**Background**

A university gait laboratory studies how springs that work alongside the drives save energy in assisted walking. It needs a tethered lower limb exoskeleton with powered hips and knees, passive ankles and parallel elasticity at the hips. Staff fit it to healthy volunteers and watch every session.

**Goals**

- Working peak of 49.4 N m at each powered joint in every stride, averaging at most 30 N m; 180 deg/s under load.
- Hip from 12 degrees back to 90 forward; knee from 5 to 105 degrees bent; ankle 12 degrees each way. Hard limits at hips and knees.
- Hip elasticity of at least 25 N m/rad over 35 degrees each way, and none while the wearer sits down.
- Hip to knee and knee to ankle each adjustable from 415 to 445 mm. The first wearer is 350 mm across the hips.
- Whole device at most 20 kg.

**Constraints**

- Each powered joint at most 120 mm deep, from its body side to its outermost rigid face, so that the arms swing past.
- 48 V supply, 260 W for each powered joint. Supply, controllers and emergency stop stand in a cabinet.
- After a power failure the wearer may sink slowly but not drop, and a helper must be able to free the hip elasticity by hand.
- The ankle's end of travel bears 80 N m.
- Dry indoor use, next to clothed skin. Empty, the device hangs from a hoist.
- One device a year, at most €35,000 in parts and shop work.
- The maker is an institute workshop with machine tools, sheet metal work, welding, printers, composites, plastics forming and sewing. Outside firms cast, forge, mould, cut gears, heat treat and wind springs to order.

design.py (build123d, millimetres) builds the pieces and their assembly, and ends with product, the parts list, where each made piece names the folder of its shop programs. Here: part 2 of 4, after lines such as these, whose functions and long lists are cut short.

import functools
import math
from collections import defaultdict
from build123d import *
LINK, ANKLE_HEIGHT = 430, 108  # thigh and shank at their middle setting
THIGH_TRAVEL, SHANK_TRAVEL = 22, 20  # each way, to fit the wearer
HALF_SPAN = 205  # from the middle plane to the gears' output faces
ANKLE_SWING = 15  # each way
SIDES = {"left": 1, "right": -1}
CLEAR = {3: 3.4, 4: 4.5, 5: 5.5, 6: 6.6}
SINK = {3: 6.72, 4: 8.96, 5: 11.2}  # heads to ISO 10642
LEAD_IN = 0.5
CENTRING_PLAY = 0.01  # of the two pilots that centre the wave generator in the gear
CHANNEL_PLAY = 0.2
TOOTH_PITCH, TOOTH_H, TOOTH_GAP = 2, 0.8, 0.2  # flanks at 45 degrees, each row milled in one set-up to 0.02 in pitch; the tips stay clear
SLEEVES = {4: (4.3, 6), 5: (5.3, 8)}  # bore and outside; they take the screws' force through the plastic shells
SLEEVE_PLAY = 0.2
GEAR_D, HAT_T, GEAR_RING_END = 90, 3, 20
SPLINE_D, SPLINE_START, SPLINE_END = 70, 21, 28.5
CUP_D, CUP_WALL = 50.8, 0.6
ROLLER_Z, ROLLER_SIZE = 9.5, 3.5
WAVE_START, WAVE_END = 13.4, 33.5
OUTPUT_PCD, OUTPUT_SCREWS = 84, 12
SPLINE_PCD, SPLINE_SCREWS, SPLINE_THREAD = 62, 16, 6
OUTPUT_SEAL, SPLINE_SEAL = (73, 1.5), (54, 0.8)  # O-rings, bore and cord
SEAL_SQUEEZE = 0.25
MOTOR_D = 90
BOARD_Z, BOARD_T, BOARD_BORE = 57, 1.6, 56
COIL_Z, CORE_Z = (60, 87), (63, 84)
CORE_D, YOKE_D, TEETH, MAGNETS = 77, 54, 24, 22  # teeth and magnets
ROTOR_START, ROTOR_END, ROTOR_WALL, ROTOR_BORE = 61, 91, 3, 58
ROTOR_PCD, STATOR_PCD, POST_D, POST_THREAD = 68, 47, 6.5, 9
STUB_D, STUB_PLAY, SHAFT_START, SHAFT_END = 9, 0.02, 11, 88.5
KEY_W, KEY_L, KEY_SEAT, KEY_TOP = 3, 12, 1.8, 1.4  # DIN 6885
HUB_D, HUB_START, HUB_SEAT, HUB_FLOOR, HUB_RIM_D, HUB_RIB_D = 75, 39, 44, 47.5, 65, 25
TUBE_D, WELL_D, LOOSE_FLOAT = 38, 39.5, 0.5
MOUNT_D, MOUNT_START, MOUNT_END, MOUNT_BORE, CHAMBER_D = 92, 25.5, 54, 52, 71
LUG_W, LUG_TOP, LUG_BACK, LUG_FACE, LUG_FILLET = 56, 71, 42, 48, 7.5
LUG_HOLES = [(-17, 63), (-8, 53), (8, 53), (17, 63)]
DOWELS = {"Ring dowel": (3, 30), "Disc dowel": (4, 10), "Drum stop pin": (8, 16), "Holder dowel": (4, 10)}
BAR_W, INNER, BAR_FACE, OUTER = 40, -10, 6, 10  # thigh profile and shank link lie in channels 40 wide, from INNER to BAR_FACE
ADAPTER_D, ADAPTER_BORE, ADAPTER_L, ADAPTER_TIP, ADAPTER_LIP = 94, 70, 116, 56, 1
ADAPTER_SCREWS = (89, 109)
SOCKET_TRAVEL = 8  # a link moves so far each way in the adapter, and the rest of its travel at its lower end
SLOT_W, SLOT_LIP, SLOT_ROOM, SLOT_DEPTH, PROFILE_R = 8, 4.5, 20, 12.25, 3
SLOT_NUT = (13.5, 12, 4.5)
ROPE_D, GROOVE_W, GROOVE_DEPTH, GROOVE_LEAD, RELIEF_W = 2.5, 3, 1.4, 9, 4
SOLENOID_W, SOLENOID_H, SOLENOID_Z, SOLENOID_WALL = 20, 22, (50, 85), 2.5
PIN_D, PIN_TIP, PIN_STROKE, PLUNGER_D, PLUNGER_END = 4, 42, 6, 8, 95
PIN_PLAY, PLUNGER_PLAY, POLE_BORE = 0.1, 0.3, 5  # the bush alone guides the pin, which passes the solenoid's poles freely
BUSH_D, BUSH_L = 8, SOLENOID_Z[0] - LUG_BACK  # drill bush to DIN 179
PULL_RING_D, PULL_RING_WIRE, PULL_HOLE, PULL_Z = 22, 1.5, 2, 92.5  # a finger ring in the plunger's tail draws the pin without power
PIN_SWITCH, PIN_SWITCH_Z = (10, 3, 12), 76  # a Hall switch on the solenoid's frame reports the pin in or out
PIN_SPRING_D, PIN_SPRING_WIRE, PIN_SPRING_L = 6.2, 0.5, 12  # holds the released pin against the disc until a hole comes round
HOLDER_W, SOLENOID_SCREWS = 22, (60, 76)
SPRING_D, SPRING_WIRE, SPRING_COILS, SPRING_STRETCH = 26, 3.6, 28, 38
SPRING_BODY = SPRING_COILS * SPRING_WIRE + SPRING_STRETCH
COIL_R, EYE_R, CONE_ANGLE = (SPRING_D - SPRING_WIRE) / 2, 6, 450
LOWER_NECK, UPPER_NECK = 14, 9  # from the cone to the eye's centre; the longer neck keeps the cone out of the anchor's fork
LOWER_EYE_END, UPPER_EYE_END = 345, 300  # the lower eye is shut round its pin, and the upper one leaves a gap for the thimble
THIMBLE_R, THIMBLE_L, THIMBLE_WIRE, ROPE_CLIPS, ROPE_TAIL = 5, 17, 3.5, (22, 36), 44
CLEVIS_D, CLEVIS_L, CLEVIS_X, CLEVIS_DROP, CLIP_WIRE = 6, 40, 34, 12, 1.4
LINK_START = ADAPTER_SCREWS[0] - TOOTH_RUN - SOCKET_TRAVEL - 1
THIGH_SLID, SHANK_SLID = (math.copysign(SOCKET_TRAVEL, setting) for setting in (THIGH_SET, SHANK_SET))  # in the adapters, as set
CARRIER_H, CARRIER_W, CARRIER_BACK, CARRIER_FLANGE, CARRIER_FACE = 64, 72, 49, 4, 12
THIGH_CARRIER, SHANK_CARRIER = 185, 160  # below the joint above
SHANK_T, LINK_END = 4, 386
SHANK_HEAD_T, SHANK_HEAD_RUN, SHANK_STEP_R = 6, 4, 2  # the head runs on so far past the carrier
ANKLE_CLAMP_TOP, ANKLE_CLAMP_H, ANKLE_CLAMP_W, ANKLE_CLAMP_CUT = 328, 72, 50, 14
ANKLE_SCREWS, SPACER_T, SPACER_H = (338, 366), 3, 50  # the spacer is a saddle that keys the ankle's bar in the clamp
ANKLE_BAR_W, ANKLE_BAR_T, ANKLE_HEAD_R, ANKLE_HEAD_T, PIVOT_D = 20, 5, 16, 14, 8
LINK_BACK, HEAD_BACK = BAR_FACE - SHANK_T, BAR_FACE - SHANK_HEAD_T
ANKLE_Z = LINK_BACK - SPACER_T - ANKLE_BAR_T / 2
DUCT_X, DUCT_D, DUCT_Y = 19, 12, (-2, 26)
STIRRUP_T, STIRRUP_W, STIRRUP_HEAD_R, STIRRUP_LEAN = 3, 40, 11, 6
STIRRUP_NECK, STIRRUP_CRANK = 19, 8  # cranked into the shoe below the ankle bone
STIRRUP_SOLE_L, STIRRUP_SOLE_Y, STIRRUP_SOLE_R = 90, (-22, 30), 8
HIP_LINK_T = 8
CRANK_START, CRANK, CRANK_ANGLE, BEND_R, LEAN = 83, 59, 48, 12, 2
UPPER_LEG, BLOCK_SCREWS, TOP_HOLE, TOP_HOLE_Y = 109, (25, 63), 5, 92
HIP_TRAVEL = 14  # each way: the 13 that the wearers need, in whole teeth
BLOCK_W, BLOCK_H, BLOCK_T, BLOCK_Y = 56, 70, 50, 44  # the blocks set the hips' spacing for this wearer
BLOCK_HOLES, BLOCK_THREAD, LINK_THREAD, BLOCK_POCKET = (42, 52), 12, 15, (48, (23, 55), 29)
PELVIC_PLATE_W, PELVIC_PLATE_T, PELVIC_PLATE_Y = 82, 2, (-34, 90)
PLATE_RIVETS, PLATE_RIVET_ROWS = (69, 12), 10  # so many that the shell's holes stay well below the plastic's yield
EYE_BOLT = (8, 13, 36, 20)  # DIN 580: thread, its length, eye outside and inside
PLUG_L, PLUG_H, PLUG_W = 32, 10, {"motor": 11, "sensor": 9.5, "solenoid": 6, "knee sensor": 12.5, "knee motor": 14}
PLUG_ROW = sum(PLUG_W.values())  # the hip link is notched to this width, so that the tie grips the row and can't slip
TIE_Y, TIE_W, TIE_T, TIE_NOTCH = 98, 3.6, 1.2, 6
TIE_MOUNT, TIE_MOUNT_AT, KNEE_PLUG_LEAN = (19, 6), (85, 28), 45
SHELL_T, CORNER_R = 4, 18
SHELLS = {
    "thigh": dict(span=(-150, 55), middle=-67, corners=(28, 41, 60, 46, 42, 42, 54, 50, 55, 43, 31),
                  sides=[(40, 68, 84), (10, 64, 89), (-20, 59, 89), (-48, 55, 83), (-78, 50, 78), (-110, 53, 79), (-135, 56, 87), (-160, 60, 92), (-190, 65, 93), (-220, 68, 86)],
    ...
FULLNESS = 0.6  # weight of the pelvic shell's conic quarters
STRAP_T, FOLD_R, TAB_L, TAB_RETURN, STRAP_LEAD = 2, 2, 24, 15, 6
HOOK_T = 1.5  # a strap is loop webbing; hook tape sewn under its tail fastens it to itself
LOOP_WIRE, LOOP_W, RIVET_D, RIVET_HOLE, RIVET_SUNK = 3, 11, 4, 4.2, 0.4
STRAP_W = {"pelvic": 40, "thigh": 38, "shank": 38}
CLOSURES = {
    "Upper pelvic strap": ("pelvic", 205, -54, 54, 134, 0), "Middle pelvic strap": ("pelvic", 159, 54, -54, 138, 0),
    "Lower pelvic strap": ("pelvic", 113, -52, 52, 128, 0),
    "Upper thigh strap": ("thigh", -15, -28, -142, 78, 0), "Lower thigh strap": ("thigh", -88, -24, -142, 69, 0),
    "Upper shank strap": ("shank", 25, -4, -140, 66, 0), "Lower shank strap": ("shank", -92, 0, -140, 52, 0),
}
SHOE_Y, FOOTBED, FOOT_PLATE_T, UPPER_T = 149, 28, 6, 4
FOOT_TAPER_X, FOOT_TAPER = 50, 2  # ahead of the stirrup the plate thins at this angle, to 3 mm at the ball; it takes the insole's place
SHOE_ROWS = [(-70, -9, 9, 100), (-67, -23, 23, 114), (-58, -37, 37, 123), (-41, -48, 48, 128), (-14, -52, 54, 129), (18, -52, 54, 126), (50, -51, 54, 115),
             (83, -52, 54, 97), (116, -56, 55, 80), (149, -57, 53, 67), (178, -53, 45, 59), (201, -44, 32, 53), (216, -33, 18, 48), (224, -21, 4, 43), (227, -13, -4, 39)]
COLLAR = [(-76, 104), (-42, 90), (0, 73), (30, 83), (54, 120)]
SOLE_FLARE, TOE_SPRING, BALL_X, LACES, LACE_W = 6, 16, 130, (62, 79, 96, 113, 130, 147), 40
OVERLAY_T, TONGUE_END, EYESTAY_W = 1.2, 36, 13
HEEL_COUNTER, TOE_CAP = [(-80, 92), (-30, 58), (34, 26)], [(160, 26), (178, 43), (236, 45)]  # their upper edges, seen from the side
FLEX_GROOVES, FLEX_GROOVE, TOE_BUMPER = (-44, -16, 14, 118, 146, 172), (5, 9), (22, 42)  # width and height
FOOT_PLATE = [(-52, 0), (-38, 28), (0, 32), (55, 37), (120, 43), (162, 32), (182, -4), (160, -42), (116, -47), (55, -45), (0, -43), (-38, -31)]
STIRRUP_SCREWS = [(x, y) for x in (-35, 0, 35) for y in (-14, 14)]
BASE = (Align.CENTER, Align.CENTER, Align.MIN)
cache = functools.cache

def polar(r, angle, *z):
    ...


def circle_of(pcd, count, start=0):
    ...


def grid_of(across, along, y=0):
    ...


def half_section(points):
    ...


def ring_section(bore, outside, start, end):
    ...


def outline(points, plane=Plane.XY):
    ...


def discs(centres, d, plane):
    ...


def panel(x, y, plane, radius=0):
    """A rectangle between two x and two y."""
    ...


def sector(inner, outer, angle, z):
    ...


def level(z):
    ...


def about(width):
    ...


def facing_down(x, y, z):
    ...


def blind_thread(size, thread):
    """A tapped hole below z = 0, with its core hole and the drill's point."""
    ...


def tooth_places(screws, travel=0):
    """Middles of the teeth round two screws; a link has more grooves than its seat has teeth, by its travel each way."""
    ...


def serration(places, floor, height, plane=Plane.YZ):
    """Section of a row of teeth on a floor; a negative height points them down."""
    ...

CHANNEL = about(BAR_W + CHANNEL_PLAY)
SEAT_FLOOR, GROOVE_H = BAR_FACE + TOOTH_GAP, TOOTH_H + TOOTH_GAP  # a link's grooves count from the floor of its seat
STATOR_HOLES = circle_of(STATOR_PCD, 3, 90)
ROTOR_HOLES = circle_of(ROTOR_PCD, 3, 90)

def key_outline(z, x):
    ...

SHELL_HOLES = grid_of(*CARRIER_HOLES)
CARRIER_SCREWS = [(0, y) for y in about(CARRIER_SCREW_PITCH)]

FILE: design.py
def link_outline():
    with BuildSketch() as sketch:
        add(panel(about(BAR_W), (-LINK_START, -LINK_END), Plane.XY, 4))
        for (first, last), travel in ((ADAPTER_SCREWS, SOCKET_TRAVEL), (ANKLE_SCREWS, SHANK_TRAVEL - SOCKET_TRAVEL)):
            with Locations((0, -(first + last) / 2)):
                SlotCenterToCenter(last - first + 2 * travel, CLEAR[5], rotation=90, mode=Mode.SUBTRACT)
    return sketch.sketch


SHANK_GROOVES = [-y for y in tooth_places(ADAPTER_SCREWS, SOCKET_TRAVEL)]
SHANK_THREADS = [(x, y - SHANK_CARRIER + SHANK_SLID) for x, y in CARRIER_SCREWS]
SHANK_HEAD_END, SHANK_STEP = SHANK_CARRIER - SHANK_SLID + CARRIER_H / 2 + SHANK_HEAD_RUN, SHANK_HEAD_T - SHANK_T


def make_shank_link():
    """Below its head it is thin on the wearer's side, so that it flexes and can be bent to his leg."""
    with BuildPart() as link:
        extrude(link_outline(), SHANK_HEAD_T, dir=(0, 0, 1))
        extrude(panel((-SHANK_HEAD_END, -2 * LINK_END), (-SHANK_HEAD_T, SHANK_STEP), Plane.YZ, SHANK_STEP_R), BAR_W, both=True, mode=Mode.SUBTRACT)
        extrude(serration(SHANK_GROOVES, SHANK_HEAD_T + TOOTH_GAP, -GROOVE_H), BAR_W, both=True, mode=Mode.SUBTRACT)
        extrude(discs(SHANK_THREADS, 5, level(0)), SHANK_HEAD_T, mode=Mode.SUBTRACT)
    return link.part


ANKLE_HOLES = [(0, -y) for y in ANKLE_SCREWS]


def make_ankle_clamp():
    span = (-ANKLE_CLAMP_TOP, -ANKLE_CLAMP_TOP - ANKLE_CLAMP_H)
    with BuildPart() as clamp:
        extrude(panel(about(ANKLE_CLAMP_W), span, level(INNER)), OUTER - INNER)
        chamfer(clamp.edges().filter_by(Axis.Z).group_by(Axis.Y)[0], ANKLE_CLAMP_CUT)
        extrude(panel(CHANNEL, span, level(INNER)), BAR_FACE - INNER, mode=Mode.SUBTRACT)
        extrude(panel(about(ANKLE_CLAMP_W), (span[1], span[1] + ANKLE_CLAMP_CUT), level(INNER)), BAR_FACE - INNER, mode=Mode.SUBTRACT)
        extrude(discs(ANKLE_HOLES, CLEAR[5], level(BAR_FACE)), OUTER - BAR_FACE, mode=Mode.SUBTRACT)
    return clamp.part


SPACER_BACK = ANKLE_Z - ANKLE_BAR_T / 2


def make_ankle_spacer():
    span = [y - sum(ANKLE_SCREWS) / 2 for y in about(SPACER_H)]
    with BuildPart() as spacer:
        extrude(panel(about(BAR_W), span, level(SPACER_BACK)), LINK_BACK - SPACER_BACK)
        extrude(panel(about(ANKLE_BAR_W + CHANNEL_PLAY / 2), span, level(SPACER_BACK)), ANKLE_BAR_T, mode=Mode.SUBTRACT)
        extrude(discs(ANKLE_HOLES, CLEAR[5], level(LINK_BACK - SPACER_T)), SPACER_T, mode=Mode.SUBTRACT)
    return spacer.part


def make_foot_plate(side):
    with BuildPart() as plate:
        with BuildSketch():
            with BuildLine():
                Spline(*FOOT_PLATE, periodic=True)
            make_face()
        extrude(amount=FOOT_PLATE_T, dir=(0, 0, 1))
        split(bisect_by=Plane(Location((FOOT_TAPER_X, 0, FOOT_PLATE_T), (0, FOOT_TAPER, 0))), keep=Keep.BOTTOM)
        with Locations(level(FOOT_PLATE_T)), Locations(*STIRRUP_SCREWS):
            CounterSinkHole(CLEAR[4] / 2, SINK[4] / 2, FOOT_PLATE_T, 90)
        if side == "right":
            mirror(about=Plane.XZ, mode=Mode.REPLACE)
    return plate.part


# the hip link's upper leg: origin at its bend, in the middle of its thickness
LINK_MIDDLE = LUG_FACE + HIP_LINK_T / 2
UPPER_FRAME = Location((0, CRANK_START + CRANK / math.tan(math.radians(CRANK_ANGLE)), LINK_MIDDLE - CRANK), (-LEAN, 0, 0))
LINK_FOOT = MOUNT_D / 2  # it stands on the mount's shoulder, which takes the torque with the screws
LINK_CORNER_R = 6
BLOCK_BACK, BLOCK_FLOOR = -HIP_LINK_T / 2 - BLOCK_T, -HIP_LINK_T / 2 - TOOTH_GAP
BLOCK_TEETH, HIP_GROOVES = tooth_places(BLOCK_SCREWS), tooth_places(BLOCK_SCREWS, HIP_TRAVEL)
BLOCK_SCREW_HOLES = grid_of(*BLOCK_HOLES, BLOCK_Y)
PLATE_RIVET_HOLES = [(s * PLATE_RIVETS[0] / 2, sum(PELVIC_PLATE_Y) / 2 + (k - (PLATE_RIVET_ROWS - 1) / 2) * PLATE_RIVETS[1]) for s in (-1, 1) for k in range(PLATE_RIVET_ROWS)]


def make_hip_link():
    bend, top, upper = UPPER_FRAME.position, (UPPER_FRAME * Pos(0, UPPER_LEG)).position, Plane(UPPER_FRAME)
    with BuildPart() as link:
        with BuildSketch(Plane.YZ):
            with BuildLine():
                FilletPolyline((LINK_FOOT, LINK_MIDDLE), (CRANK_START, LINK_MIDDLE), (bend.Y, bend.Z), (top.Y, top.Z), radius=BEND_R + HIP_LINK_T / 2)
            trace(line_width=HIP_LINK_T)
        extrude(amount=LUG_W / 2, both=True)
        fillet(link.edges().filter_by(lambda e: e.center().Y > top.Y - 1 and e.length < HIP_LINK_T + 0.1), LINK_CORNER_R)
        with BuildSketch(upper):
            with Locations((0, sum(BLOCK_SCREWS) / 2)):
                SlotCenterToCenter(BLOCK_SCREWS[1] - BLOCK_SCREWS[0] + 2 * HIP_TRAVEL, CLEAR[6], rotation=90)
            with Locations(*[(x, TIE_Y) for x in about(LUG_W)]):
                Rectangle(LUG_W - PLUG_ROW, TIE_NOTCH)
            with Locations((0, TOP_HOLE_Y)):
                Circle(TOP_HOLE / 2)
        extrude(amount=HIP_LINK_T, both=True, mode=Mode.SUBTRACT)
        extrude(serration(HIP_GROOVES, BLOCK_FLOOR, GROOVE_H, Plane(upper.origin, x_dir=upper.y_dir, z_dir=upper.x_dir)), LUG_W, both=True, mode=Mode.SUBTRACT)
        extrude(discs(LUG_HOLES, CLEAR[5], level(LUG_FACE)), HIP_LINK_T, mode=Mode.SUBTRACT)
    return link.part


EYE_PLACE = Location((0, BLOCK_Y + BLOCK_H / 2, BLOCK_BACK + BLOCK_T / 2), (-90, 0, 0))


def make_pelvic_block():
    span = (BLOCK_Y - BLOCK_H / 2, BLOCK_Y + BLOCK_H / 2)
    with BuildPart() as block:
        extrude(panel(about(BLOCK_W), span, level(BLOCK_BACK)), BLOCK_FLOOR - BLOCK_BACK)
        extrude(serration(BLOCK_TEETH, BLOCK_FLOOR, TOOTH_H), BLOCK_W / 2, both=True)
        extrude(panel(about(BLOCK_POCKET[0]), BLOCK_POCKET[1], level(BLOCK_BACK), 8), BLOCK_POCKET[2], mode=Mode.SUBTRACT)
        with Locations(*[(0, y, BLOCK_FLOOR + TOOTH_H) for y in BLOCK_SCREWS]):
            add(blind_thread(6, LINK_THREAD), mode=Mode.SUBTRACT)
        with Locations(*[facing_down(*p, BLOCK_BACK) for p in BLOCK_SCREW_HOLES]):
            add(blind_thread(5, BLOCK_THREAD), mode=Mode.SUBTRACT)
        with Locations(EYE_PLACE):
            add(blind_thread(EYE_BOLT[0], EYE_BOLT[1] + 2), mode=Mode.SUBTRACT)
    return block.part


def make_pelvic_plate():
    with BuildPart() as plate:
        extrude(panel(about(PELVIC_PLATE_W), PELVIC_PLATE_Y, level(0), 5), PELVIC_PLATE_T)
        extrude(discs(BLOCK_SCREW_HOLES, CLEAR[5], level(0)), PELVIC_PLATE_T, mode=Mode.SUBTRACT)
        extrude(discs(PLATE_RIVET_HOLES, RIVET_HOLE, level(0)), PELVIC_PLATE_T, mode=Mode.SUBTRACT)
    return plate.part


# ================================================================ shells and straps
def drive_frame(side, height):
    s = SIDES[side]
    return Location(Plane((0, s * HALF_SPAN, height), x_dir=(-s, 0, 0), z_dir=(0, s, 0)))


def flat_frames(kind):
    """Where a shell's flats lie, in its own frame; they lean, so that it comes off the plaster model. A limb shell is the left one."""
    if kind == "pelvic":
        return [drive_frame(side, 0) * UPPER_FRAME * Pos(0, 0, BLOCK_BACK) for side in SIDES]
    return [Rot(-LEAN, 0, 0) * Location(Plane((0, 0, 0), x_dir=(-1, 0, 0), z_dir=(0, 1, 0)))]


def quarter(start, corner, end, wall):
    """A spline through points of a conic from start to end within the corner, run clockwise, and moved out by the wall."""
    points = []
    for t in (k / 8 for k in range(9)):
        shares = (1 - t) ** 2, 2 * FULLNESS * t * (1 - t), t * t
        way = (corner - start) * FULLNESS * (1 - t) ** 2 + (end - start) * t * (1 - t) + (end - corner) * FULLNESS * t * t
        points.append((start * shares[0] + corner * shares[1] + end * shares[2]) / sum(shares) + Vector(-way.Y, way.X).normalized() * wall)
    return Edge.make_spline(points, [(corner - start) * 2 * FULLNESS, (end - corner) * 2 * FULLNESS], parameters=[k / 8 for k in range(9)], scale=False)


def girth(row, wall):
    """The section of the pelvic shell at one row."""
    z, front, rear, flat = row
    face = Plane(flat_frames("pelvic")[0]).offset(-SHELL_T)
    y = face.origin.Y - (z - face.origin.Z) * face.z_dir.Z / face.z_dir.Y
    at = lambda *p: Vector(*p, z)
    ahead = [quarter(at(flat, y), at(front, y), at(front, 0), wall), quarter(at(front, 0), at(front, -y), at(flat, -y), wall)]
    behind = [quarter(at(-flat, -y), at(-rear, -y), at(-rear, 0), wall), quarter(at(-rear, 0), at(-rear, y), at(-flat, y), wall)]
    return Face(Wire([*ahead, Edge.make_line(ahead[1] @ 1, behind[0] @ 0), *behind, Edge.make_line(behind[1] @ 1, ahead[0] @ 0)]))


def cuff_sides(kind, wall=0):
    """The planes of a cuff's model, clockwise from its flat, with z outward."""
    (low, high), planes = SHELLS[kind]["span"], [Plane(flat_frames(kind)[0]).offset(wall - SHELL_T)]
    for heading, lower, upper in SHELLS[kind]["sides"]:
        out = Vector(polar(1, heading))
        planes.append(Plane(shell_centre(kind, low) + out * lower, z_dir=out * (high - low) - Vector(0, 0, upper - lower)).offset(wall))
    return planes


@cache
def limb_model(kind, wall=0):
    """The plaster model of the limb, or with a wall the outside of the shell on it."""
    shell = SHELLS[kind]
    with BuildPart() as model:
        if kind == "pelvic":
            loft([girth(row, wall) for row in shell["rows"]])
            return model.part
        (low, high), sides = shell["span"], cuff_sides(kind, wall)
        extrude(discs([(0, shell["middle"])], 300, level(low)), high - low)
        for side in sides:
            split(bisect_by=side, keep=Keep.BOTTOM)
        for radius, *pair in zip(shell["corners"], sides, sides[1:] + sides[:1]):
            fillet(min(model.edges(), key=lambda e: sum(abs(side.to_local_coords(e.center()).Z) for side in pair)), radius + wall)
    return model.part


def rim_circle(rim):
    """Heading of the side view, and centre and radius of the trim line in it."""
    arc = Edge.make_three_point_arc(*rim[1:])
    return rim[0], arc.arc_center, arc.radius


def rim_height(rim, x, y):
    heading, centre, radius = rim_circle(rim)
    along = Vector(x, y).dot(Vector(polar(1, heading))) - centre.X
    return centre.Y + math.copysign(math.sqrt(radius**2 - along**2), rim[2][1] - centre.Y)


def beyond_rim(rim, way):
    with BuildSketch(Plane.XZ.rotated((0, 0, rim[0]))) as waste:
        with BuildLine():
            ThreePointArc(*rim[1:])
            Polyline(rim[3], (rim[3][0], rim[2][1] + way * 100), (rim[1][0], rim[2][1] + way * 100), rim[1])
        make_face()
    return waste.sketch


def shell_centre(kind, z):
    return Vector(0, SHELLS[kind]["middle"], z)


def on_shell(kind, z, heading, shift=0):
    """Point and normal of the outside, seen from the middle at that heading, or along a line shifted to its left."""
    way = Vector(polar(1, heading))
    start = shell_centre(kind, z) + Vector(-way.Y, way.X) * shift
    return max(limb_model(kind, SHELL_T).find_intersection_points(Axis(start, way)), key=lambda hit: hit[0].dot(way))


def opening_plane(kind):
    way = Vector(polar(1, SHELLS[kind]["opening"][0]))
    return Plane(shell_centre(kind, 0), x_dir=(-way.Y, way.X, 0), z_dir=way)


@cache
def opening_outline(kind):
    """The gap that the wearer steps in through, which rounds the shell's four corners."""
    shell, sweep_angle = SHELLS[kind], 70
    heading, widths = shell["opening"][0], shell["opening"][1:]
    with BuildSketch(opening_plane(kind)) as sketch:
        with BuildLine():
            ends = []
            for s in (-1, 1):
                corners = []
                for rim, width, way in ((shell["top"], widths[0], 1), (shell["bottom"], widths[1], -1)):
                    point, _ = on_shell(kind, rim[2][1] - way * 20, heading, s * (width / 2 + CORNER_R / 2))
                    corners.append(Vector(s * width / 2, round(rim_height(rim, point.X, point.Y)) - way * CORNER_R * 0.8))
                Line(*corners)
                for corner, other, way in ((*corners, 1), (*corners[::-1], -1)):
                    arc = JernArc(corner, (corner - other).normalized(), CORNER_R, -s * way * sweep_angle)
                    ends.append(Line(arc @ 1, ((arc @ 1).X, shell["span"][way > 0] + way * 5)) @ 1)
            Line(ends[0], ends[2])
            Line(ends[1], ends[3])
        make_face()
    return sketch.sketch


@cache
def closure(name):
    """Frames of a closure's tab, loop and strap on the left or the pelvic shell: x runs along the webbing, y away from the shell."""
    kind, z, tab_heading, strap_heading, _, tilt = CLOSURES[name]
    (tab, tab_normal), strap_z = on_shell(kind, z, tab_heading), z
    for _ in range(5):  # the webbing lies flat at both rivets
        strap, strap_normal = on_shell(kind, strap_z, strap_heading)
        across = tab_normal.cross(strap_normal).normalized()
        strap_z -= (strap - tab).dot(across) / across.Z
    tab_frame = Location(Plane(tab, x_dir=across.cross(tab_normal), z_dir=-across))
    strap_frame = Location(Plane(strap, x_dir=strap_normal.cross(across), z_dir=across))
    return tab_frame, tab_frame * Location((TAB_L, STRAP_T + LOOP_WIRE / 2, 0), (0, 0, -tilt)), strap_frame


def strap_run(name):
    """The middle line of a strap from its rivet: lengths, and bends as (radius, degrees to the left). It passes the loop and lies back on itself."""
    _, loop, frame = closure(name)
    radius, fold = CLOSURES[name][4], FOLD_R + STRAP_T / 2
    bar = (frame.inverse() * loop * Pos(LOOP_W + FOLD_R - LOOP_WIRE / 2, 0)).position
    reach = Vector(bar.X - STRAP_LEAD, bar.Y - STRAP_T / 2 + radius)
    bearing = math.atan2(reach.X, reach.Y)
    out, back = radius + fold, radius + STRAP_T + HOOK_T - fold
    wrap, lands = (math.degrees(bearing - math.acos(r / reach.length)) for r in (out, back))
    there, home = (math.sqrt(reach.length**2 - r**2) for r in (out, back))
    lies = max(lands - math.degrees((STRAP_W[CLOSURES[name][0]] / 2 + 2) / radius), 2)
    return [STRAP_LEAD, (radius, -wrap), there, (fold, 180 + wrap - lands), home, (radius + STRAP_T + HOOK_T, lies)]


def tab_run():
    return [TAB_L, ((LOOP_WIRE + STRAP_T) / 2, 180 + math.degrees(math.asin((LOOP_WIRE - 0.3) / TAB_RETURN))), TAB_RETURN - 1]


def make_webbing(run, width, round_tip):
    with BuildPart() as webbing:
        with BuildSketch():
            with BuildLine():
                here, way = Vector(0, STRAP_T / 2), Vector(1, 0)
                for step in run:
                    edge = JernArc(here, way, *step) if isinstance(step, tuple) else Line(here, here + way * step)
                    here, way = edge @ 1, edge % 1
            trace(line_width=STRAP_T)
        extrude(amount=width / 2, both=True)
        for origin, ahead in [((0, STRAP_T / 2, 0), Vector(-1, 0))] + [(here, way)] * round_tip:
            with BuildSketch(Plane(origin, x_dir=ahead, z_dir=(-ahead.Y, ahead.X, 0))):
                Circle(width / 2)
                Rectangle(width, width, align=(Align.MAX, Align.CENTER), mode=Mode.SUBTRACT)
            extrude(amount=STRAP_T / 2, both=True)
        extrude(discs([(0, 0)], RIVET_HOLE, Plane.XZ), -STRAP_T, mode=Mode.SUBTRACT)
    return webbing.part


def make_strap(name):
    return make_webbing(strap_run(name), STRAP_W[CLOSURES[name][0]], True)


def hook_tape(strap):
    return strap.replace("strap", "hook tape")


def make_hook_tape(strap):
    """Lies between a strap and its tail, in the strap's frame."""
    _, (radius, wrap), _, (_, fold), _, (_, lies) = strap_run(strap)
    lands = 180 - wrap - fold
    with BuildPart() as tape:
        with Locations(Location((STRAP_LEAD, STRAP_T / 2 - radius), 90 - lands + lies / 2)):
            add(sector(radius + STRAP_T / 2, radius + STRAP_T / 2 + HOOK_T, lies, 0))
        extrude(amount=STRAP_W[CLOSURES[strap][0]] / 2, both=True)
    return tape.part


def make_loop_tab(kind):
    return make_webbing(tab_run(), STRAP_W[kind], False)


def shell_holes(kind):
    """Each hole's place on the outside, z outward, and its diameter."""
    screws, size, rivets = (BLOCK_SCREW_HOLES, 5, PLATE_RIVET_HOLES) if kind == "pelvic" else (SHELL_HOLES, 4, [])
    on_flat = [(p, SLEEVES[size][1] + SLEEVE_PLAY) for p in screws] + [(p, RIVET_HOLE) for p in rivets]
    holes = [(frame * Pos(*p), d) for frame in flat_frames(kind) for p, d in on_flat]
    return holes + [(closure(name)[k] * Rot(-90, 0, 0), RIVET_HOLE) for name in CLOSURES if CLOSURES[name][0] == kind for k in (0, 2)]


def shell_trimmings(kind):
    """What lies beyond the rims and in the opening."""
    with BuildPart() as waste:
        for rim, way in (("top", 1), ("bottom", -1)):
            extrude(beyond_rim(SHELLS[kind][rim], way), 300, both=True)
        extrude(opening_outline(kind), 200, dir=opening_plane(kind).z_dir)
    return waste.part


@cache
def cuff_skin(kind):
    """The inside of a cuff, within its trim line."""
    return Shell(limb_model(kind).faces().sort_by(Axis.Z)[1:-1]).cut(shell_trimmings(kind))


@cache
def make_shell(kind, side="left"):
    with BuildPart() as piece:
        if side == "right":
            add(mirror(make_shell(kind), Plane.XZ, mode=Mode.PRIVATE))
            return piece.part
        if kind == "pelvic":
            add(limb_model(kind, SHELL_T))
            add(shell_trimmings(kind), mode=Mode.SUBTRACT)
            add(limb_model(kind), mode=Mode.SUBTRACT)
        else:
            add(Solid.thicken(cuff_skin(kind), SHELL_T))
        for place, d in shell_holes(kind):
            extrude(discs([(0, 0)], d, Plane(place)), 2 * SHELL_T, both=True, mode=Mode.SUBTRACT)
    return piece.part


# ================================================================ bought: gear, motor, bearings
def seal_groove(seal, z, way):
    bore, cord = seal
    return ring_section(bore - 0.3 * cord, bore + 2.4 * cord, z, z + way * cord * (1 - SEAL_SQUEEZE))


def make_flexspline():
    with BuildPart() as hat:
        revolve(half_section([(ADAPTER_BORE, 0), (GEAR_D, 0, 0.3), (GEAR_D, HAT_T), (CUP_D, HAT_T), (CUP_D, SPLINE_END - 0.5), (CUP_D - 2 * CUP_WALL, SPLINE_END - 0.5),
                              (CUP_D - 2 * CUP_WALL, HAT_T - CUP_WALL), (ADAPTER_BORE, HAT_T - CUP_WALL)]), Axis.Z)
        revolve(seal_groove(OUTPUT_SEAL, 0, 1), Axis.Z, mode=Mode.SUBTRACT)
        extrude(discs(circle_of(OUTPUT_PCD, OUTPUT_SCREWS), CLEAR[3], level(0)), HAT_T, mode=Mode.SUBTRACT)
    return hat.part


def roller_track(d):
    return [(d, ROLLER_Z - ROLLER_SIZE), (d + 2 * ROLLER_SIZE, ROLLER_Z), (d, ROLLER_Z + ROLLER_SIZE)]


def make_cross_roller_outer_ring():
    bore = SPLINE_D + 0.1
    with BuildPart() as ring:
        revolve(half_section([(bore, HAT_T), *roller_track(bore), (bore, GEAR_RING_END), (GEAR_D, GEAR_RING_END, 0.3), (GEAR_D, HAT_T)]), Axis.Z)
        extrude(discs(circle_of(OUTPUT_PCD, OUTPUT_SCREWS), CLEAR[3], level(0)), GEAR_RING_END, mode=Mode.SUBTRACT)
    return ring.part


def make_cross_roller_inner_ring():
    """With its rollers, drawn as a ridge."""
    with BuildPart() as ring:
        revolve(half_section([(CUP_D + 2, HAT_T + 1, 1), (SPLINE_D, HAT_T + 1), *roller_track(SPLINE_D), (SPLINE_D, SPLINE_START), (CUP_D + 2, SPLINE_START)]), Axis.Z)
    return ring.part


def make_circular_spline():
    with BuildPart() as spline:
        revolve(half_section([(CUP_D + 0.2, SPLINE_START), (SPLINE_D - CENTRING_PLAY, SPLINE_START), (SPLINE_D - CENTRING_PLAY, SPLINE_END, 0.3), (CUP_D + 0.2, SPLINE_END)]), Axis.Z)
        revolve(seal_groove(SPLINE_SEAL, SPLINE_END, -1), Axis.Z, mode=Mode.SUBTRACT)
        extrude(discs(circle_of(SPLINE_PCD, SPLINE_SCREWS), 3, level(SPLINE_END - SPLINE_THREAD)), SPLINE_THREAD, mode=Mode.SUBTRACT)
    return spline.part


def make_wave_generator():
    """The cam with its thin ball bearing and Oldham hub."""
    d = CUP_D - 2 * CUP_WALL - 0.1
    with BuildPart() as wave:
        revolve(half_section([(STUB_D, WAVE_START), (36, WAVE_START), (36, 17), (46, 17), (46, SPLINE_START - 0.5), (d, SPLINE_START - 0.5, LEAD_IN), (d, SPLINE_END - 0.5), (31, SPLINE_END - 0.5),
                              (31, 30), (21, 30), (21, WAVE_END), (STUB_D, WAVE_END)]), Axis.Z)
        extrude(panel((0, STUB_D / 2 + KEY_TOP), about(KEY_W), level(WAVE_START)), WAVE_END - WAVE_START, mode=Mode.SUBTRACT)
    return wave.part


@cache
def lamination():
    with BuildSketch(level(CORE_Z[0])) as sheet:
        Circle(CORE_D / 2)
        with PolarLocations(YOKE_D / 2, TEETH, 180 / TEETH):
            Polygon((0, -1.7), (9.5, -2.9), (9.5, -0.9), (12, -0.9), (12, 0.9), (9.5, 0.9), (9.5, 2.9), (0, 1.7), align=None, mode=Mode.SUBTRACT)
        Circle(TUBE_D / 2, mode=Mode.SUBTRACT)
    return sheet.sketch


def make_stator():
    with BuildPart() as stator:
        extrude(lamination(), CORE_Z[1] - CORE_Z[0], dir=(0, 0, 1))
        extrude(discs(STATOR_HOLES, POST_D, level(HUB_FLOOR)), CORE_Z[0] - HUB_FLOOR)
        extrude(discs(STATOR_HOLES, 3, level(HUB_FLOOR)), POST_THREAD, mode=Mode.SUBTRACT)
    return stator.part


def make_stator_winding():
    with BuildPart() as winding:
        revolve(half_section([(YOKE_D + 3, COIL_Z[0] - 1.4), (CORE_D - 6, COIL_Z[0] - 1.4, 1), (CORE_D - 6, COIL_Z[1], 1), (YOKE_D + 3, COIL_Z[1], 1)]), Axis.Z)
        extrude(lamination(), CORE_Z[1] - CORE_Z[0], dir=(0, 0, 1), mode=Mode.SUBTRACT)
    return winding.part


def make_hall_board():
    """Comes with the stator: three Hall sensors under the magnets."""
    with BuildPart() as board:
        revolve(ring_section(BOARD_BORE, MOTOR_D, BOARD_Z, BOARD_Z + BOARD_T), Axis.Z)
        with Locations(level(BOARD_Z + BOARD_T)), PolarLocations(CORE_D / 2 + 2, 3, 0, 90):
            Box(2.4, 3, 1.2, align=BASE)
    return board.part

def make_rotor():
    yoke = MOTOR_D - 7
    with BuildPart() as rotor:
        revolve(half_section([(yoke, ROTOR_START), (MOTOR_D, ROTOR_START, LEAD_IN), (MOTOR_D, ROTOR_END), (ROTOR_BORE, ROTOR_END), (ROTOR_BORE, ROTOR_END - ROTOR_WALL), (yoke, ROTOR_END - ROTOR_WALL)]), Axis.Z)
        fillet(rotor.edges().filter_by(GeomType.CIRCLE).group_by(Axis.Z)[-1].sort_by(SortBy.RADIUS)[-1], 2.5)
        with Locations(level(CORE_Z[0] - 1)), PolarLocations(CORE_D / 2 + 0.6, MAGNETS):
            Box(2.8, 9, CORE_Z[1] - CORE_Z[0] + 2, align=(Align.MIN, Align.CENTER, Align.MIN))
        with Locations(*[facing_down(*p, ROTOR_END - ROTOR_WALL) for p in ROTOR_HOLES]):
            CounterSinkHole(CLEAR[3] / 2, SINK[3] / 2, ROTOR_WALL, 90)
    return rotor.part


def make_ring(bore, outside, width):
    with BuildPart() as ring:
        revolve(ring_section(bore, outside, 0, width), Axis.Z)
    return ring.part


def make_bearing_ring(bore, split_d, outside, width, which, ball=0):
    """One ring of a ball bearing; the seals go with the outer one, and balls are drawn as a ridge on the inner."""
    track = lambda d: [(d, (width - ball) / 2), (d + ball, width / 2), (d, (width + ball) / 2)] if ball else []
    gap, race = split_d + 0.06, outside - (split_d - bore) * 0.7
    with BuildPart() as ring:
        if which == "inner":
            revolve(half_section([(bore, 0, 0.3), (split_d, 0), *track(split_d), (split_d, width), (bore, width, 0.3)]), Axis.Z)
        else:
            revolve(half_section([(race, 0), (race, 0.3), (gap, 0.3), *track(gap), (gap, width - 0.3), (race, width - 0.3), (race, width), (outside, width, 0.3), (outside, 0, 0.3)]), Axis.Z)
    return ring.part


def make_o_ring(bore, cord):
    with BuildPart() as ring:
        Torus((bore + cord) / 2, cord / 2)
    return ring.part


def make_circlip(groove_d, width, thickness):
    """DIN 471 on a shaft; with a negative width, DIN 472 in a bore."""
    with BuildPart() as clip:
        revolve(ring_section(groove_d, groove_d + 2 * width, 0, thickness), Axis.Z)
        extrude(panel((-groove_d, 0), about(groove_d / 6), level(0)), thickness, mode=Mode.SUBTRACT)
    return clip.part


def make_key():
    with BuildPart() as key:
        extrude(key_outline(0, STUB_D / 2 - KEY_SEAT), KEY_W)
    return key.part


# ================================================================ bought: clutch, springs, ankle, shoes
SOLENOID_ROOM = (SOLENOID_Z[0] + SOLENOID_WALL, SOLENOID_Z[1] - SOLENOID_WALL)
SOLENOID_INSIDE = about(SOLENOID_H - 2 * SOLENOID_WALL)


def make_solenoid_frame():
    with BuildPart() as frame:
        extrude(panel(about(SOLENOID_H), SOLENOID_Z, Plane.YZ, 1), SOLENOID_W / 2, both=True)
        extrude(panel(SOLENOID_INSIDE, SOLENOID_ROOM, Plane.YZ), SOLENOID_W / 2, both=True, mode=Mode.SUBTRACT)
        extrude(panel(SOLENOID_INSIDE, [sum(SOLENOID_Z) / 2 + z for z in about(4)], Plane.YZ), SOLENOID_W / 2, both=True)  # the latching magnet
        extrude(discs([(0, 0)], PLUNGER_D + PLUNGER_PLAY, level(SOLENOID_ROOM[0])), SOLENOID_ROOM[1] - SOLENOID_ROOM[0], mode=Mode.SUBTRACT)
        extrude(discs([(0, 0)], POLE_BORE, level(SOLENOID_Z[0])), SOLENOID_Z[1] - SOLENOID_Z[0], mode=Mode.SUBTRACT)
        extrude(discs([(0, z) for z in SOLENOID_SCREWS], 3, Plane.XZ.offset(-SOLENOID_INSIDE[1])), -SOLENOID_WALL, mode=Mode.SUBTRACT)
    return frame.part


SOLENOID_COIL_L = (SOLENOID_ROOM[1] - SOLENOID_ROOM[0] - 4) / 2


def make_solenoid_plunger():
    start, end = SOLENOID_ROOM[0] + PIN_STROKE, SOLENOID_ROOM[1]
    with BuildPart() as plunger:
        revolve(half_section([(0, PIN_TIP), (PIN_D, PIN_TIP, 0.8), (PIN_D, start), (PLUNGER_D, start), (PLUNGER_D, end), (PIN_D, end), (PIN_D, PLUNGER_END, LEAD_IN), (0, PLUNGER_END)]), Axis.Z)
        revolve(ring_section(PIN_D, PIN_SPRING_D + PLUNGER_PLAY, end - PIN_SPRING_L, end), Axis.Z, mode=Mode.SUBTRACT)
        extrude(discs([(0, PULL_Z)], PULL_HOLE, Plane.YZ), PIN_D, both=True, mode=Mode.SUBTRACT)
    return plunger.part


def make_pin_switch():
    wide, thick, long = PIN_SWITCH
    with BuildPart() as switch:
        extrude(panel(about(wide), [PIN_SWITCH_Z + z for z in about(long)], Plane.XZ.offset(SOLENOID_H / 2), 1), thick)
    return switch.part


def make_pin_bush():
    with BuildPart() as bush:
        revolve(half_section([(PIN_D + PIN_PLAY, 0), (BUSH_D, 0, LEAD_IN), (BUSH_D, BUSH_L), (PIN_D + PIN_PLAY, BUSH_L, LEAD_IN)]), Axis.Z)
    return bush.part


EYE_INSIDE = EYE_R - SPRING_WIRE / 2
SPRING_L = 2 * EYE_INSIDE + LOWER_NECK + SPRING_BODY + UPPER_NECK  # inside the eyes, half stretched


def make_tension_spring():
    low, pitch = EYE_INSIDE + LOWER_NECK, SPRING_BODY / SPRING_COILS
    with BuildPart() as spring:
        with BuildLine():
            turns = [Helix(pitch, pitch, COIL_R, center=(0, 0, low + k * pitch)) for k in range(1, SPRING_COILS - 1)]
            for end, way, centre, down, eye_end in ((turns[0] @ 0, -(turns[0] % 0), EYE_INSIDE, -1, LOWER_EYE_END), (turns[-1] @ 1, turns[-1] % 1, SPRING_L - EYE_INSIDE, 1, UPPER_EYE_END)):
                cone = [polar(COIL_R + (EYE_R - COIL_R) * a / CONE_ANGLE, down * a, end.Z + down * pitch * a / CONE_ANGLE) for a in range(0, CONE_ANGLE + 1, 45)]
                points = [Vector(-EYE_R * math.sin(math.radians(a)), 0, centre - down * EYE_R * math.cos(math.radians(a))) for a in (90, 180, eye_end)]
                eye = ThreePointArc(*points)
                Spline(*cone, eye @ 0, tangents=(way, eye % 0), tangent_scalars=(1, 1))
        with BuildSketch(Plane(eye @ 1, z_dir=eye % 1)):
            Circle(SPRING_WIRE / 2)
        sweep()
    return spring.part


def doubled_rope(z):
    with BuildSketch(level(z)) as sketch:
        with Locations((ROPE_D / 2, 0)):
            SlotCenterToCenter(ROPE_D, ROPE_D)
    return sketch.sketch


def make_rope_eye():
    """The rope's end, laid round a thimble and back on itself; it bears at z = 0."""
    centre = THIMBLE_R - THIMBLE_WIRE / 2
    with BuildPart() as eye:
        with BuildLine(Plane.YZ):
            bow = CenterArc((0, centre), THIMBLE_R, 167, 206)
            for end, way in ((bow @ 0, -(bow % 0)), (bow @ 1, bow % 1)):
                Line(end, end + way * (THIMBLE_L - centre - 1))
        with BuildSketch(Plane((0, 0, -THIMBLE_WIRE / 2), z_dir=(0, 1, 0))):
            Circle(THIMBLE_WIRE / 2)
        sweep()
        extrude(doubled_rope(THIMBLE_L - 2), ROPE_TAIL - THIMBLE_L + 2)
    return eye.part


def make_rope_clip():
    """Saddle, M3 U-bolt and nuts round the rope and its tail."""
    with BuildPart() as clip:
        extrude(panel(about(15), about(7), Plane.YZ.offset(-4), 3), 10)
        with BuildSketch(Plane.YZ.offset(6)):
            with Locations((-4, 0), (4, 0)):
                RegularPolygon(3.1, 6)
        extrude(amount=2.4)
        extrude(discs([(-4, 0), (4, 0)], 3, Plane.YZ.offset(6)), 7)
        extrude(doubled_rope(0), 7, both=True, mode=Mode.SUBTRACT)
    return clip.part


CLEVIS_HOLE = CLEVIS_L - 3.2


def make_clevis_pin():
    """ISO 2341 B."""
    with BuildPart() as pin:
        revolve(half_section([(0, -2), (10, -2, LEAD_IN), (10, 0), (CLEVIS_D, 0), (CLEVIS_D, CLEVIS_L, 0.8), (0, CLEVIS_L)]), Axis.Z)
        extrude(discs([(0, CLEVIS_HOLE)], CLIP_WIRE + 0.2, Plane.XZ), CLEVIS_D, both=True, mode=Mode.SUBTRACT)
    return pin.part


def make_r_clip():
    with BuildPart() as clip:
        with BuildLine():
            leg = Line((0, 9), (0, -24))
            bow = JernArc(leg @ 1, leg % 1, 5.5, 205)
            wave = Spline(bow @ 1, (3, -5), (3.8, 0), (3.1, 4), (5, 9), tangents=(bow % 1, Vector(0.5, 1).normalized()))
        with BuildSketch(Plane(leg @ 0, z_dir=leg % 0)):
            Circle(CLIP_WIRE / 2)
        sweep()
    return clip.part


def make_slot_nut():
    width, length, thick = SLOT_NUT
    half = [(SLOT_W / 2 - 0.2, 2), (SLOT_W / 2 - 0.2, 0), (width / 2, 0), (width / 2, -2.5), (SLOT_W / 2, -thick)]
    with BuildPart() as nut:
        extrude(outline(half + [(-x, z) for x, z in half[::-1]], Plane.XZ), length / 2, both=True)
        Hole(5 / 2)
    return nut.part


def make_ankle_joint():
    """Head of a system ankle joint with two spring ducts, about its pivot."""
    with BuildPart() as head:
        extrude(discs([(0, 0)], 2 * ANKLE_HEAD_R, Plane.XY), ANKLE_HEAD_T / 2, both=True)
        extrude(panel(about(2 * DUCT_X), (DUCT_Y[0], DUCT_Y[1] - 4), Plane.XY), DUCT_D / 2 - 1, both=True)
        extrude(panel(about(ANKLE_BAR_W + 4), (0, DUCT_Y[1]), Plane.XY), ANKLE_HEAD_T / 2, both=True)
        extrude(discs([(-DUCT_X, 0), (DUCT_X, 0)], DUCT_D, Plane.XZ.offset(-DUCT_Y[1])), DUCT_Y[1] - DUCT_Y[0])
        extrude(panel(about(ANKLE_BAR_W), (0, LINK - ANKLE_CLAMP_TOP - 2), Plane.XY, 3), ANKLE_BAR_T / 2, both=True)
        with BuildSketch():
            Circle(STIRRUP_HEAD_R + 0.2)
            add(panel(about(4 * DUCT_X), (DUCT_Y[0], -2 * ANKLE_HEAD_R), Plane.XY))
        extrude(amount=STIRRUP_T / 2 + 0.05, both=True, mode=Mode.SUBTRACT)
        extrude(discs([(0, 0)], PIVOT_D, Plane.XY), ANKLE_HEAD_T / 2 + 0.6, both=True)
        extrude(discs([(0, LINK - y) for y in ANKLE_SCREWS], 5, Plane.XY), ANKLE_BAR_T, both=True, mode=Mode.SUBTRACT)
        with BuildSketch(Plane.XZ.offset(-DUCT_Y[1])):  # sockets of the screws that set the springs
            with Locations((-DUCT_X, 0), (DUCT_X, 0)):
                RegularPolygon(2, 6, major_radius=False)
        extrude(amount=3, mode=Mode.SUBTRACT)
    return head.part


STIRRUP_MIDDLE = SHOE_Y - HALF_SPAN - ANKLE_Z  # where the middle of the shoe lies
STIRRUP_HOLES = [(x, FOOTBED - ANKLE_HEIGHT, STIRRUP_MIDDLE + z) for x, z in STIRRUP_SCREWS]


def make_ankle_stirrup():
    knee, sole = -STIRRUP_NECK - STIRRUP_CRANK, FOOTBED - ANKLE_HEIGHT - STIRRUP_T / 2
    heel = (sole - knee) * math.tan(math.radians(STIRRUP_LEAN)) - STIRRUP_CRANK
    with BuildPart() as stirrup:
        with BuildSketch(Plane.YZ):
            with BuildLine():
                FilletPolyline((STIRRUP_HEAD_R, 0), (-STIRRUP_NECK, 0), (knee, -STIRRUP_CRANK), (sole, heel), (sole, STIRRUP_MIDDLE), radius=1.5 * STIRRUP_T)
            trace(line_width=STIRRUP_T)
        extrude(amount=STIRRUP_W / 2, both=True)
        extrude(panel(about(STIRRUP_SOLE_L), [STIRRUP_MIDDLE + y for y in STIRRUP_SOLE_Y], Plane.XZ.offset(-sole), STIRRUP_SOLE_R), STIRRUP_T / 2, both=True)
        with BuildSketch():  # shoulders that meet the ducts at the ends of the swing
            for s in (-1, 1):
                with Locations(Rot(0, 0, -s * ANKLE_SWING)):
                    add(panel((0, s * STIRRUP_W), (DUCT_Y[0], STIRRUP_W), Plane.XY))
            add(panel(about(STIRRUP_W), (0, STIRRUP_W), Plane.XY))
            Circle(STIRRUP_HEAD_R - 0.01, mode=Mode.SUBTRACT)
            Circle(PIVOT_D / 2 + 0.03)
        extrude(amount=STIRRUP_T, both=True, mode=Mode.SUBTRACT)
        with Locations(*[Location(p, (-90, 0, 0)) for p in STIRRUP_HOLES]):
            Hole(4 / 2, STIRRUP_T)
    return stirrup.part


@cache
def shoe_last(grow, drop=0):
    """The outside of the left shoe's upper, grown by so much, and drawn on below the footbed by drop."""
    middle, half = (SHOE_ROWS[0][0] + SHOE_ROWS[-1][0]) / 2, (SHOE_ROWS[-1][0] - SHOE_ROWS[0][0]) / 2
    arch = [(1, 0), (0.99, 0.25), (0.95, 0.52), (0.8, 0.78), (0.45, 0.95)]
    arch += [(0, 1)] + [(-u, v) for u, v in arch[::-1]]
    with BuildPart() as last:
        for x, medial, lateral, top in SHOE_ROWS:
            with BuildSketch(Plane.YZ.offset(x + grow * (x - middle) / half)):
                with BuildLine():
                    width = max((lateral - medial) / 2 + grow, 2)
                    points = [Vector((medial + lateral) / 2 + u * width, FOOTBED - drop + v * (top + grow + drop - FOOTBED)) for u, v in arch]
                    add(Edge.make_spline(points, parameters=list(range(len(points)))))
                    Line(points[-1], points[0])
                make_face()
        loft()
    return last.part


LACING_Y = (SHOE_ROWS[6][1] + SHOE_ROWS[6][2]) / 2


def shoe_overlays():
    """Heel counter, toe cap and the stay round the lacing, which are sewn on the upper."""
    with BuildPart() as overlays:
        for edge in (HEEL_COUNTER, TOE_CAP):
            foot, *_, top = sorted(edge, key=lambda p: p[1])
            with BuildSketch(Plane.XZ):
                with BuildLine():
                    Spline(*edge)
                    Polyline(top, (top[0], foot[1]), foot)
                make_face()
            extrude(amount=70, both=True)
        with BuildSketch(level(FOOTBED + 20)):
            for grow, mode in ((EYESTAY_W, Mode.ADD), (-EYESTAY_W, Mode.SUBTRACT)):
                add(panel((0, LACES[-1] + (EYESTAY_W + grow) / 2 + 3), [LACING_Y + y for y in about(LACE_W + grow)], Plane.XY, 10), mode=mode)
        extrude(amount=120)
        add(shoe_last(OVERLAY_T), mode=Mode.INTERSECT)
    return overlays.part


def shoe_opening():
    """All that lies over the collar, but the tongue."""
    with BuildPart() as opening:
        with BuildSketch(Plane.XZ):
            with BuildLine():
                Spline(*COLLAR)
                Polyline(COLLAR[-1], (COLLAR[-1][0], 160), (COLLAR[0][0], 160), COLLAR[0])
            make_face()
        extrude(amount=70, both=True)
        extrude(panel((TONGUE_END, LACES[-1]), [LACING_Y + y for y in about(LACE_W + EYESTAY_W + 2)], level(COLLAR[-2][1]), 14), 100, mode=Mode.SUBTRACT)
    return opening.part


@cache
def make_shoe_upper(side="left"):
    with BuildPart() as upper:
        if side == "right":
            add(mirror(make_shoe_upper(), Plane.XZ, mode=Mode.PRIVATE))
            return upper.part
        add(shoe_last(0))
        add(shoe_overlays())
        toe, medial, lateral, _ = SHOE_ROWS[-1]  # the bumper on the toe cap
        extrude(panel([(medial + lateral) / 2 + y for y in about(TOE_BUMPER[0])], (FOOTBED + 0.5, TOE_BUMPER[1]), Plane.YZ.offset(toe - 8), 6), 10)
        add(shoe_opening(), mode=Mode.SUBTRACT)
        add(shoe_last(-UPPER_T, 1), mode=Mode.SUBTRACT)
    return upper.part


@cache
def make_shoe_lace(side="left"):
    with BuildPart() as lace:
        if side == "right":
            add(mirror(make_shoe_lace(), Plane.XZ, mode=Mode.PRIVATE))
            return lace.part
        with BuildSketch(level(FOOTBED + 20)):
            with Locations((LACES[-1], LACING_Y)):
                SlotCenterToCenter(LACE_W, 5, rotation=90)
            for near, far in zip(LACES, LACES[1:]):
                with Locations(((near + far) / 2, LACING_Y)):
                    for s in (-1, 1):
                        SlotCenterToCenter(math.hypot(LACE_W, far - near), 5.2, rotation=s * math.degrees(math.atan2(LACE_W, far - near)))
        extrude(amount=120)
        add(shoe_last(OVERLAY_T + 2.5), mode=Mode.INTERSECT)
        add(shoe_last(OVERLAY_T), mode=Mode.SUBTRACT)
    return lace.part


def make_shoe_sole(side):
    heel, toe = SHOE_ROWS[0][0], SHOE_ROWS[-1][0]
    edge = [(x, lateral) for x, _, lateral, _ in SHOE_ROWS[1:-1]] + [(toe + 0.5, -9)] + [(x, medial) for x, medial, _, _ in SHOE_ROWS[-2:0:-1]] + [(heel - 0.5, 0)]
    with BuildPart() as sole:
        for z, flare in ((0, SOLE_FLARE - 2), (FOOTBED / 3, SOLE_FLARE), (FOOTBED, 1)):
            with BuildSketch(level(z)):
                with BuildLine():
                    Spline(*[(x + flare * (2 * x - heel - toe) / (toe - heel), y * (1 + flare / 52)) for x, y in edge], periodic=True)
                make_face()
        loft()
        with BuildSketch(Plane.XZ):
            with BuildLine():
                rocker = TangentArc((BALL_X, 0), (toe + 12, TOE_SPRING + 4), tangent=(1, 0))
                Polyline(rocker @ 1, (toe + 12, -1), (BALL_X, -1), rocker @ 0)
            make_face()
            with Locations(*[(x, 0) for x in FLEX_GROOVES]):
                SlotOverall(2 * FLEX_GROOVE[1], FLEX_GROOVE[0], rotation=90)
        extrude(amount=80, both=True, mode=Mode.SUBTRACT)
        with BuildSketch(level(FOOTBED)):  # bed of the stirrup and its screws' tips
            add(panel(about(STIRRUP_W + 1), (0, 43), Plane.XY))
            add(panel(about(STIRRUP_SOLE_L + 1), (STIRRUP_SOLE_Y[0] - 0.5, STIRRUP_SOLE_Y[1] + 0.5), Plane.XY, STIRRUP_SOLE_R))
        extrude(amount=-STIRRUP_T, mode=Mode.SUBTRACT)
        extrude(discs(STIRRUP_SCREWS, CLEAR[4], level(FOOTBED)), -2 * STIRRUP_T, mode=Mode.SUBTRACT)
        if side == "right":
            mirror(about=Plane.XZ, mode=Mode.REPLACE)
    return sole.part


# ================================================================ bought: fasteners and fittings
HEADS = {"ISO4762": {3: (5.5, 3, 2.5), 4: (7, 4, 3), 5: (8.5, 5, 4)}, "ISO7380": {3: (5.7, 1.65, 2), 4: (7.6, 2.2, 2.5), 5: (9.5, 2.75, 3), 6: (10.5, 3.3, 4)},
         "ISO10642": {3: (SINK[3], 0, 2), 4: (SINK[4], 0, 2.5), 5: (SINK[5], 0, 3)}}  # diameter, height, key


def make_screw(name):
    standard, size = name.split(" M")
    d, length = map(int, size.split("x"))
    across, high, key = HEADS[standard][d]
    head = {"ISO4762": [(d, 0), (across, 0), (across, high, d / 12)], "ISO10642": [(d, (d - across) / 2), (across, 0)],
            "ISO7380": [(d, 0), (across, 0), (across, high)]}[standard]
    with BuildPart() as screw:
        revolve(half_section([(0, -length), (d, -length, d / 10), *head, (0, high)]), Axis.Z)
        if standard == "ISO7380":
            fillet(screw.edges().group_by(Axis.Z)[-1].filter_by(GeomType.CIRCLE), high * 0.85)
        with BuildSketch(level(high)):
            RegularPolygon(key / 2, 6, major_radius=False)
        extrude(amount=-0.45 * d, mode=Mode.SUBTRACT)
    return screw.part


def make_dowel(name):
    """ISO 2338."""
    d, length = DOWELS[name]
    with BuildPart() as dowel:
        revolve(half_section([(0, 0), (d, 0, d / 10), (d, length, d / 10), (0, length)]), Axis.Z)
    return dowel.part


def make_rivet(grip):
    with BuildPart() as rivet:
        with BuildSketch(Plane.XZ):
            with BuildLine():
                Polyline((3.5, 0), (RIVET_D / 2, 0), (RIVET_D / 2, -grip), (3.5, -grip))
                TangentArc((0, 2.4), (3.5, 0), tangent=(1, 0))
                TangentArc((0, -grip - 2.4), (3.5, -grip), tangent=(1, 0))
                Line((0, 2.4), (0, -grip - 2.4))
            make_face()
        revolve(axis=Axis.Z)
    return rivet.part


def make_strap_loop(kind):
    half = (STRAP_W[kind] + LOOP_WIRE + 1) / 2
    with BuildPart() as loop:
        with BuildLine(Plane.XZ):
            FilletPolyline((0, half), (LOOP_W, half), (LOOP_W, -half), (0, -half), radius=2, close=True)
        with BuildSketch():
            Circle(LOOP_WIRE / 2)
        sweep()
    return loop.part


def make_eye_bolt():
    d, length, outside, inside = EYE_BOLT
    with BuildPart() as bolt:
        revolve(half_section([(0, -length), (d, -length, 0.8), (d, 0), (inside, 0), (inside, 3), (inside - 6, 6), (0, 6)]), Axis.Z)
        with Locations(Location((0, 0, outside / 2 + 1), (0, 90, 0))):
            Torus((outside + inside) / 4, (outside - inside) / 4)
    return bolt.part


def make_plug(kind):
    """A keyed plug with its latch, lying on z = 0; the leads enter at -y."""
    with BuildPart() as plug:
        extrude(panel(about(PLUG_W[kind]), about(PLUG_L), level(0)), PLUG_H)
        extrude(panel(about(3), (TIE_W, PLUG_L / 2 - 2), level(PLUG_H)), 2)
        extrude(panel(about(PLUG_W[kind] - 2), (1, PLUG_H - 1), Plane.XZ.offset(-PLUG_L / 2)), 8, mode=Mode.SUBTRACT)
    return plug.part


TIE_SLOT = TIE_MOUNT[1] - 2 - TIE_T - 0.2  # its floor, in which the screw is sunk


def make_tie_mount():
    size, high = TIE_MOUNT
    with BuildPart() as mount:
        extrude(panel(about(size), about(size), level(0), 2), high)
        extrude(panel(about(size), about(TIE_W + 0.4), level(TIE_SLOT)), TIE_T + 0.2, mode=Mode.SUBTRACT)
        extrude(discs([(0, 0)], SINK[3] + 0.3, level(TIE_SLOT)), high, mode=Mode.SUBTRACT)
        with Locations(level(TIE_SLOT)):
            CounterSinkHole(CLEAR[3] / 2, SINK[3] / 2, TIE_SLOT, 90)
    return mount.part


def make_cable_tie(width, z, bundle=None):
    """Drawn tight round a block of that width between two z, and over a bundle of that width and height on it."""
    half = [(width / 2, z[0]), (width / 2, z[1])] + ([(bundle[0] / 2, z[1] + bundle[1])] if bundle else [])
    held = outline(half + [(-x, up) for x, up in half[::-1]], Plane.XZ)
    with BuildPart() as tie:
        extrude(offset(held, TIE_T, mode=Mode.PRIVATE), TIE_W / 2, both=True)
        extrude(panel((width / 2, width / 2 + 5), (z[1] - 5, z[1]), Plane.XZ), 3, both=True)
        extrude(held, 3, both=True, mode=Mode.SUBTRACT)
    return tie.part


# ================================================================ the product
MADE = {  # material and finish
    **dict.fromkeys(["Hip mount", "Knee mount", "Bearing hub", "Rotor flange", "Leg adapter", "Cable drum", "Rope clamp", "Solenoid holder", "Spring anchor", "Knee bracket",
                     "Shell carrier", "Nut block", "Ankle clamp", "Ankle spacer", "Pelvic block", "Backing plate"], ("aluminium 6061-T6", "aluminium")),
    **dict.fromkeys(["Ratchet disc", "Left foot plate", "Right foot plate", "Hip link", "Pelvic plate"], ("aluminium 7075-T6", "aluminium")),
    **dict.fromkeys(["Hip rotor cap", "Knee rotor cap"], ("PA6", "black plastic")),
    "Thigh profile": ("aluminium 6063-T6", "aluminium"), "Adapter cover": ("aluminium 5052-H32", "aluminium"),
    "Motor shaft": ("alloy steel 42CrMo4", "steel"), "Carrier filler": ("beech", "beech"),
    **dict.fromkeys(["Stop ring", "Stop disc"], ("stainless steel 420", "stainless steel")),
    "Shank link": ("stainless steel 304", "stainless steel"),
    "Pelvic shell": ("HDPE", "white plastic"),
    **dict.fromkeys(["Left thigh shell", "Right thigh shell", "Left shank shell", "Right shank shell"], ("PP", "white plastic")),
    **dict.fromkeys(CLOSURES, ("fabric", "black fabric")),
}
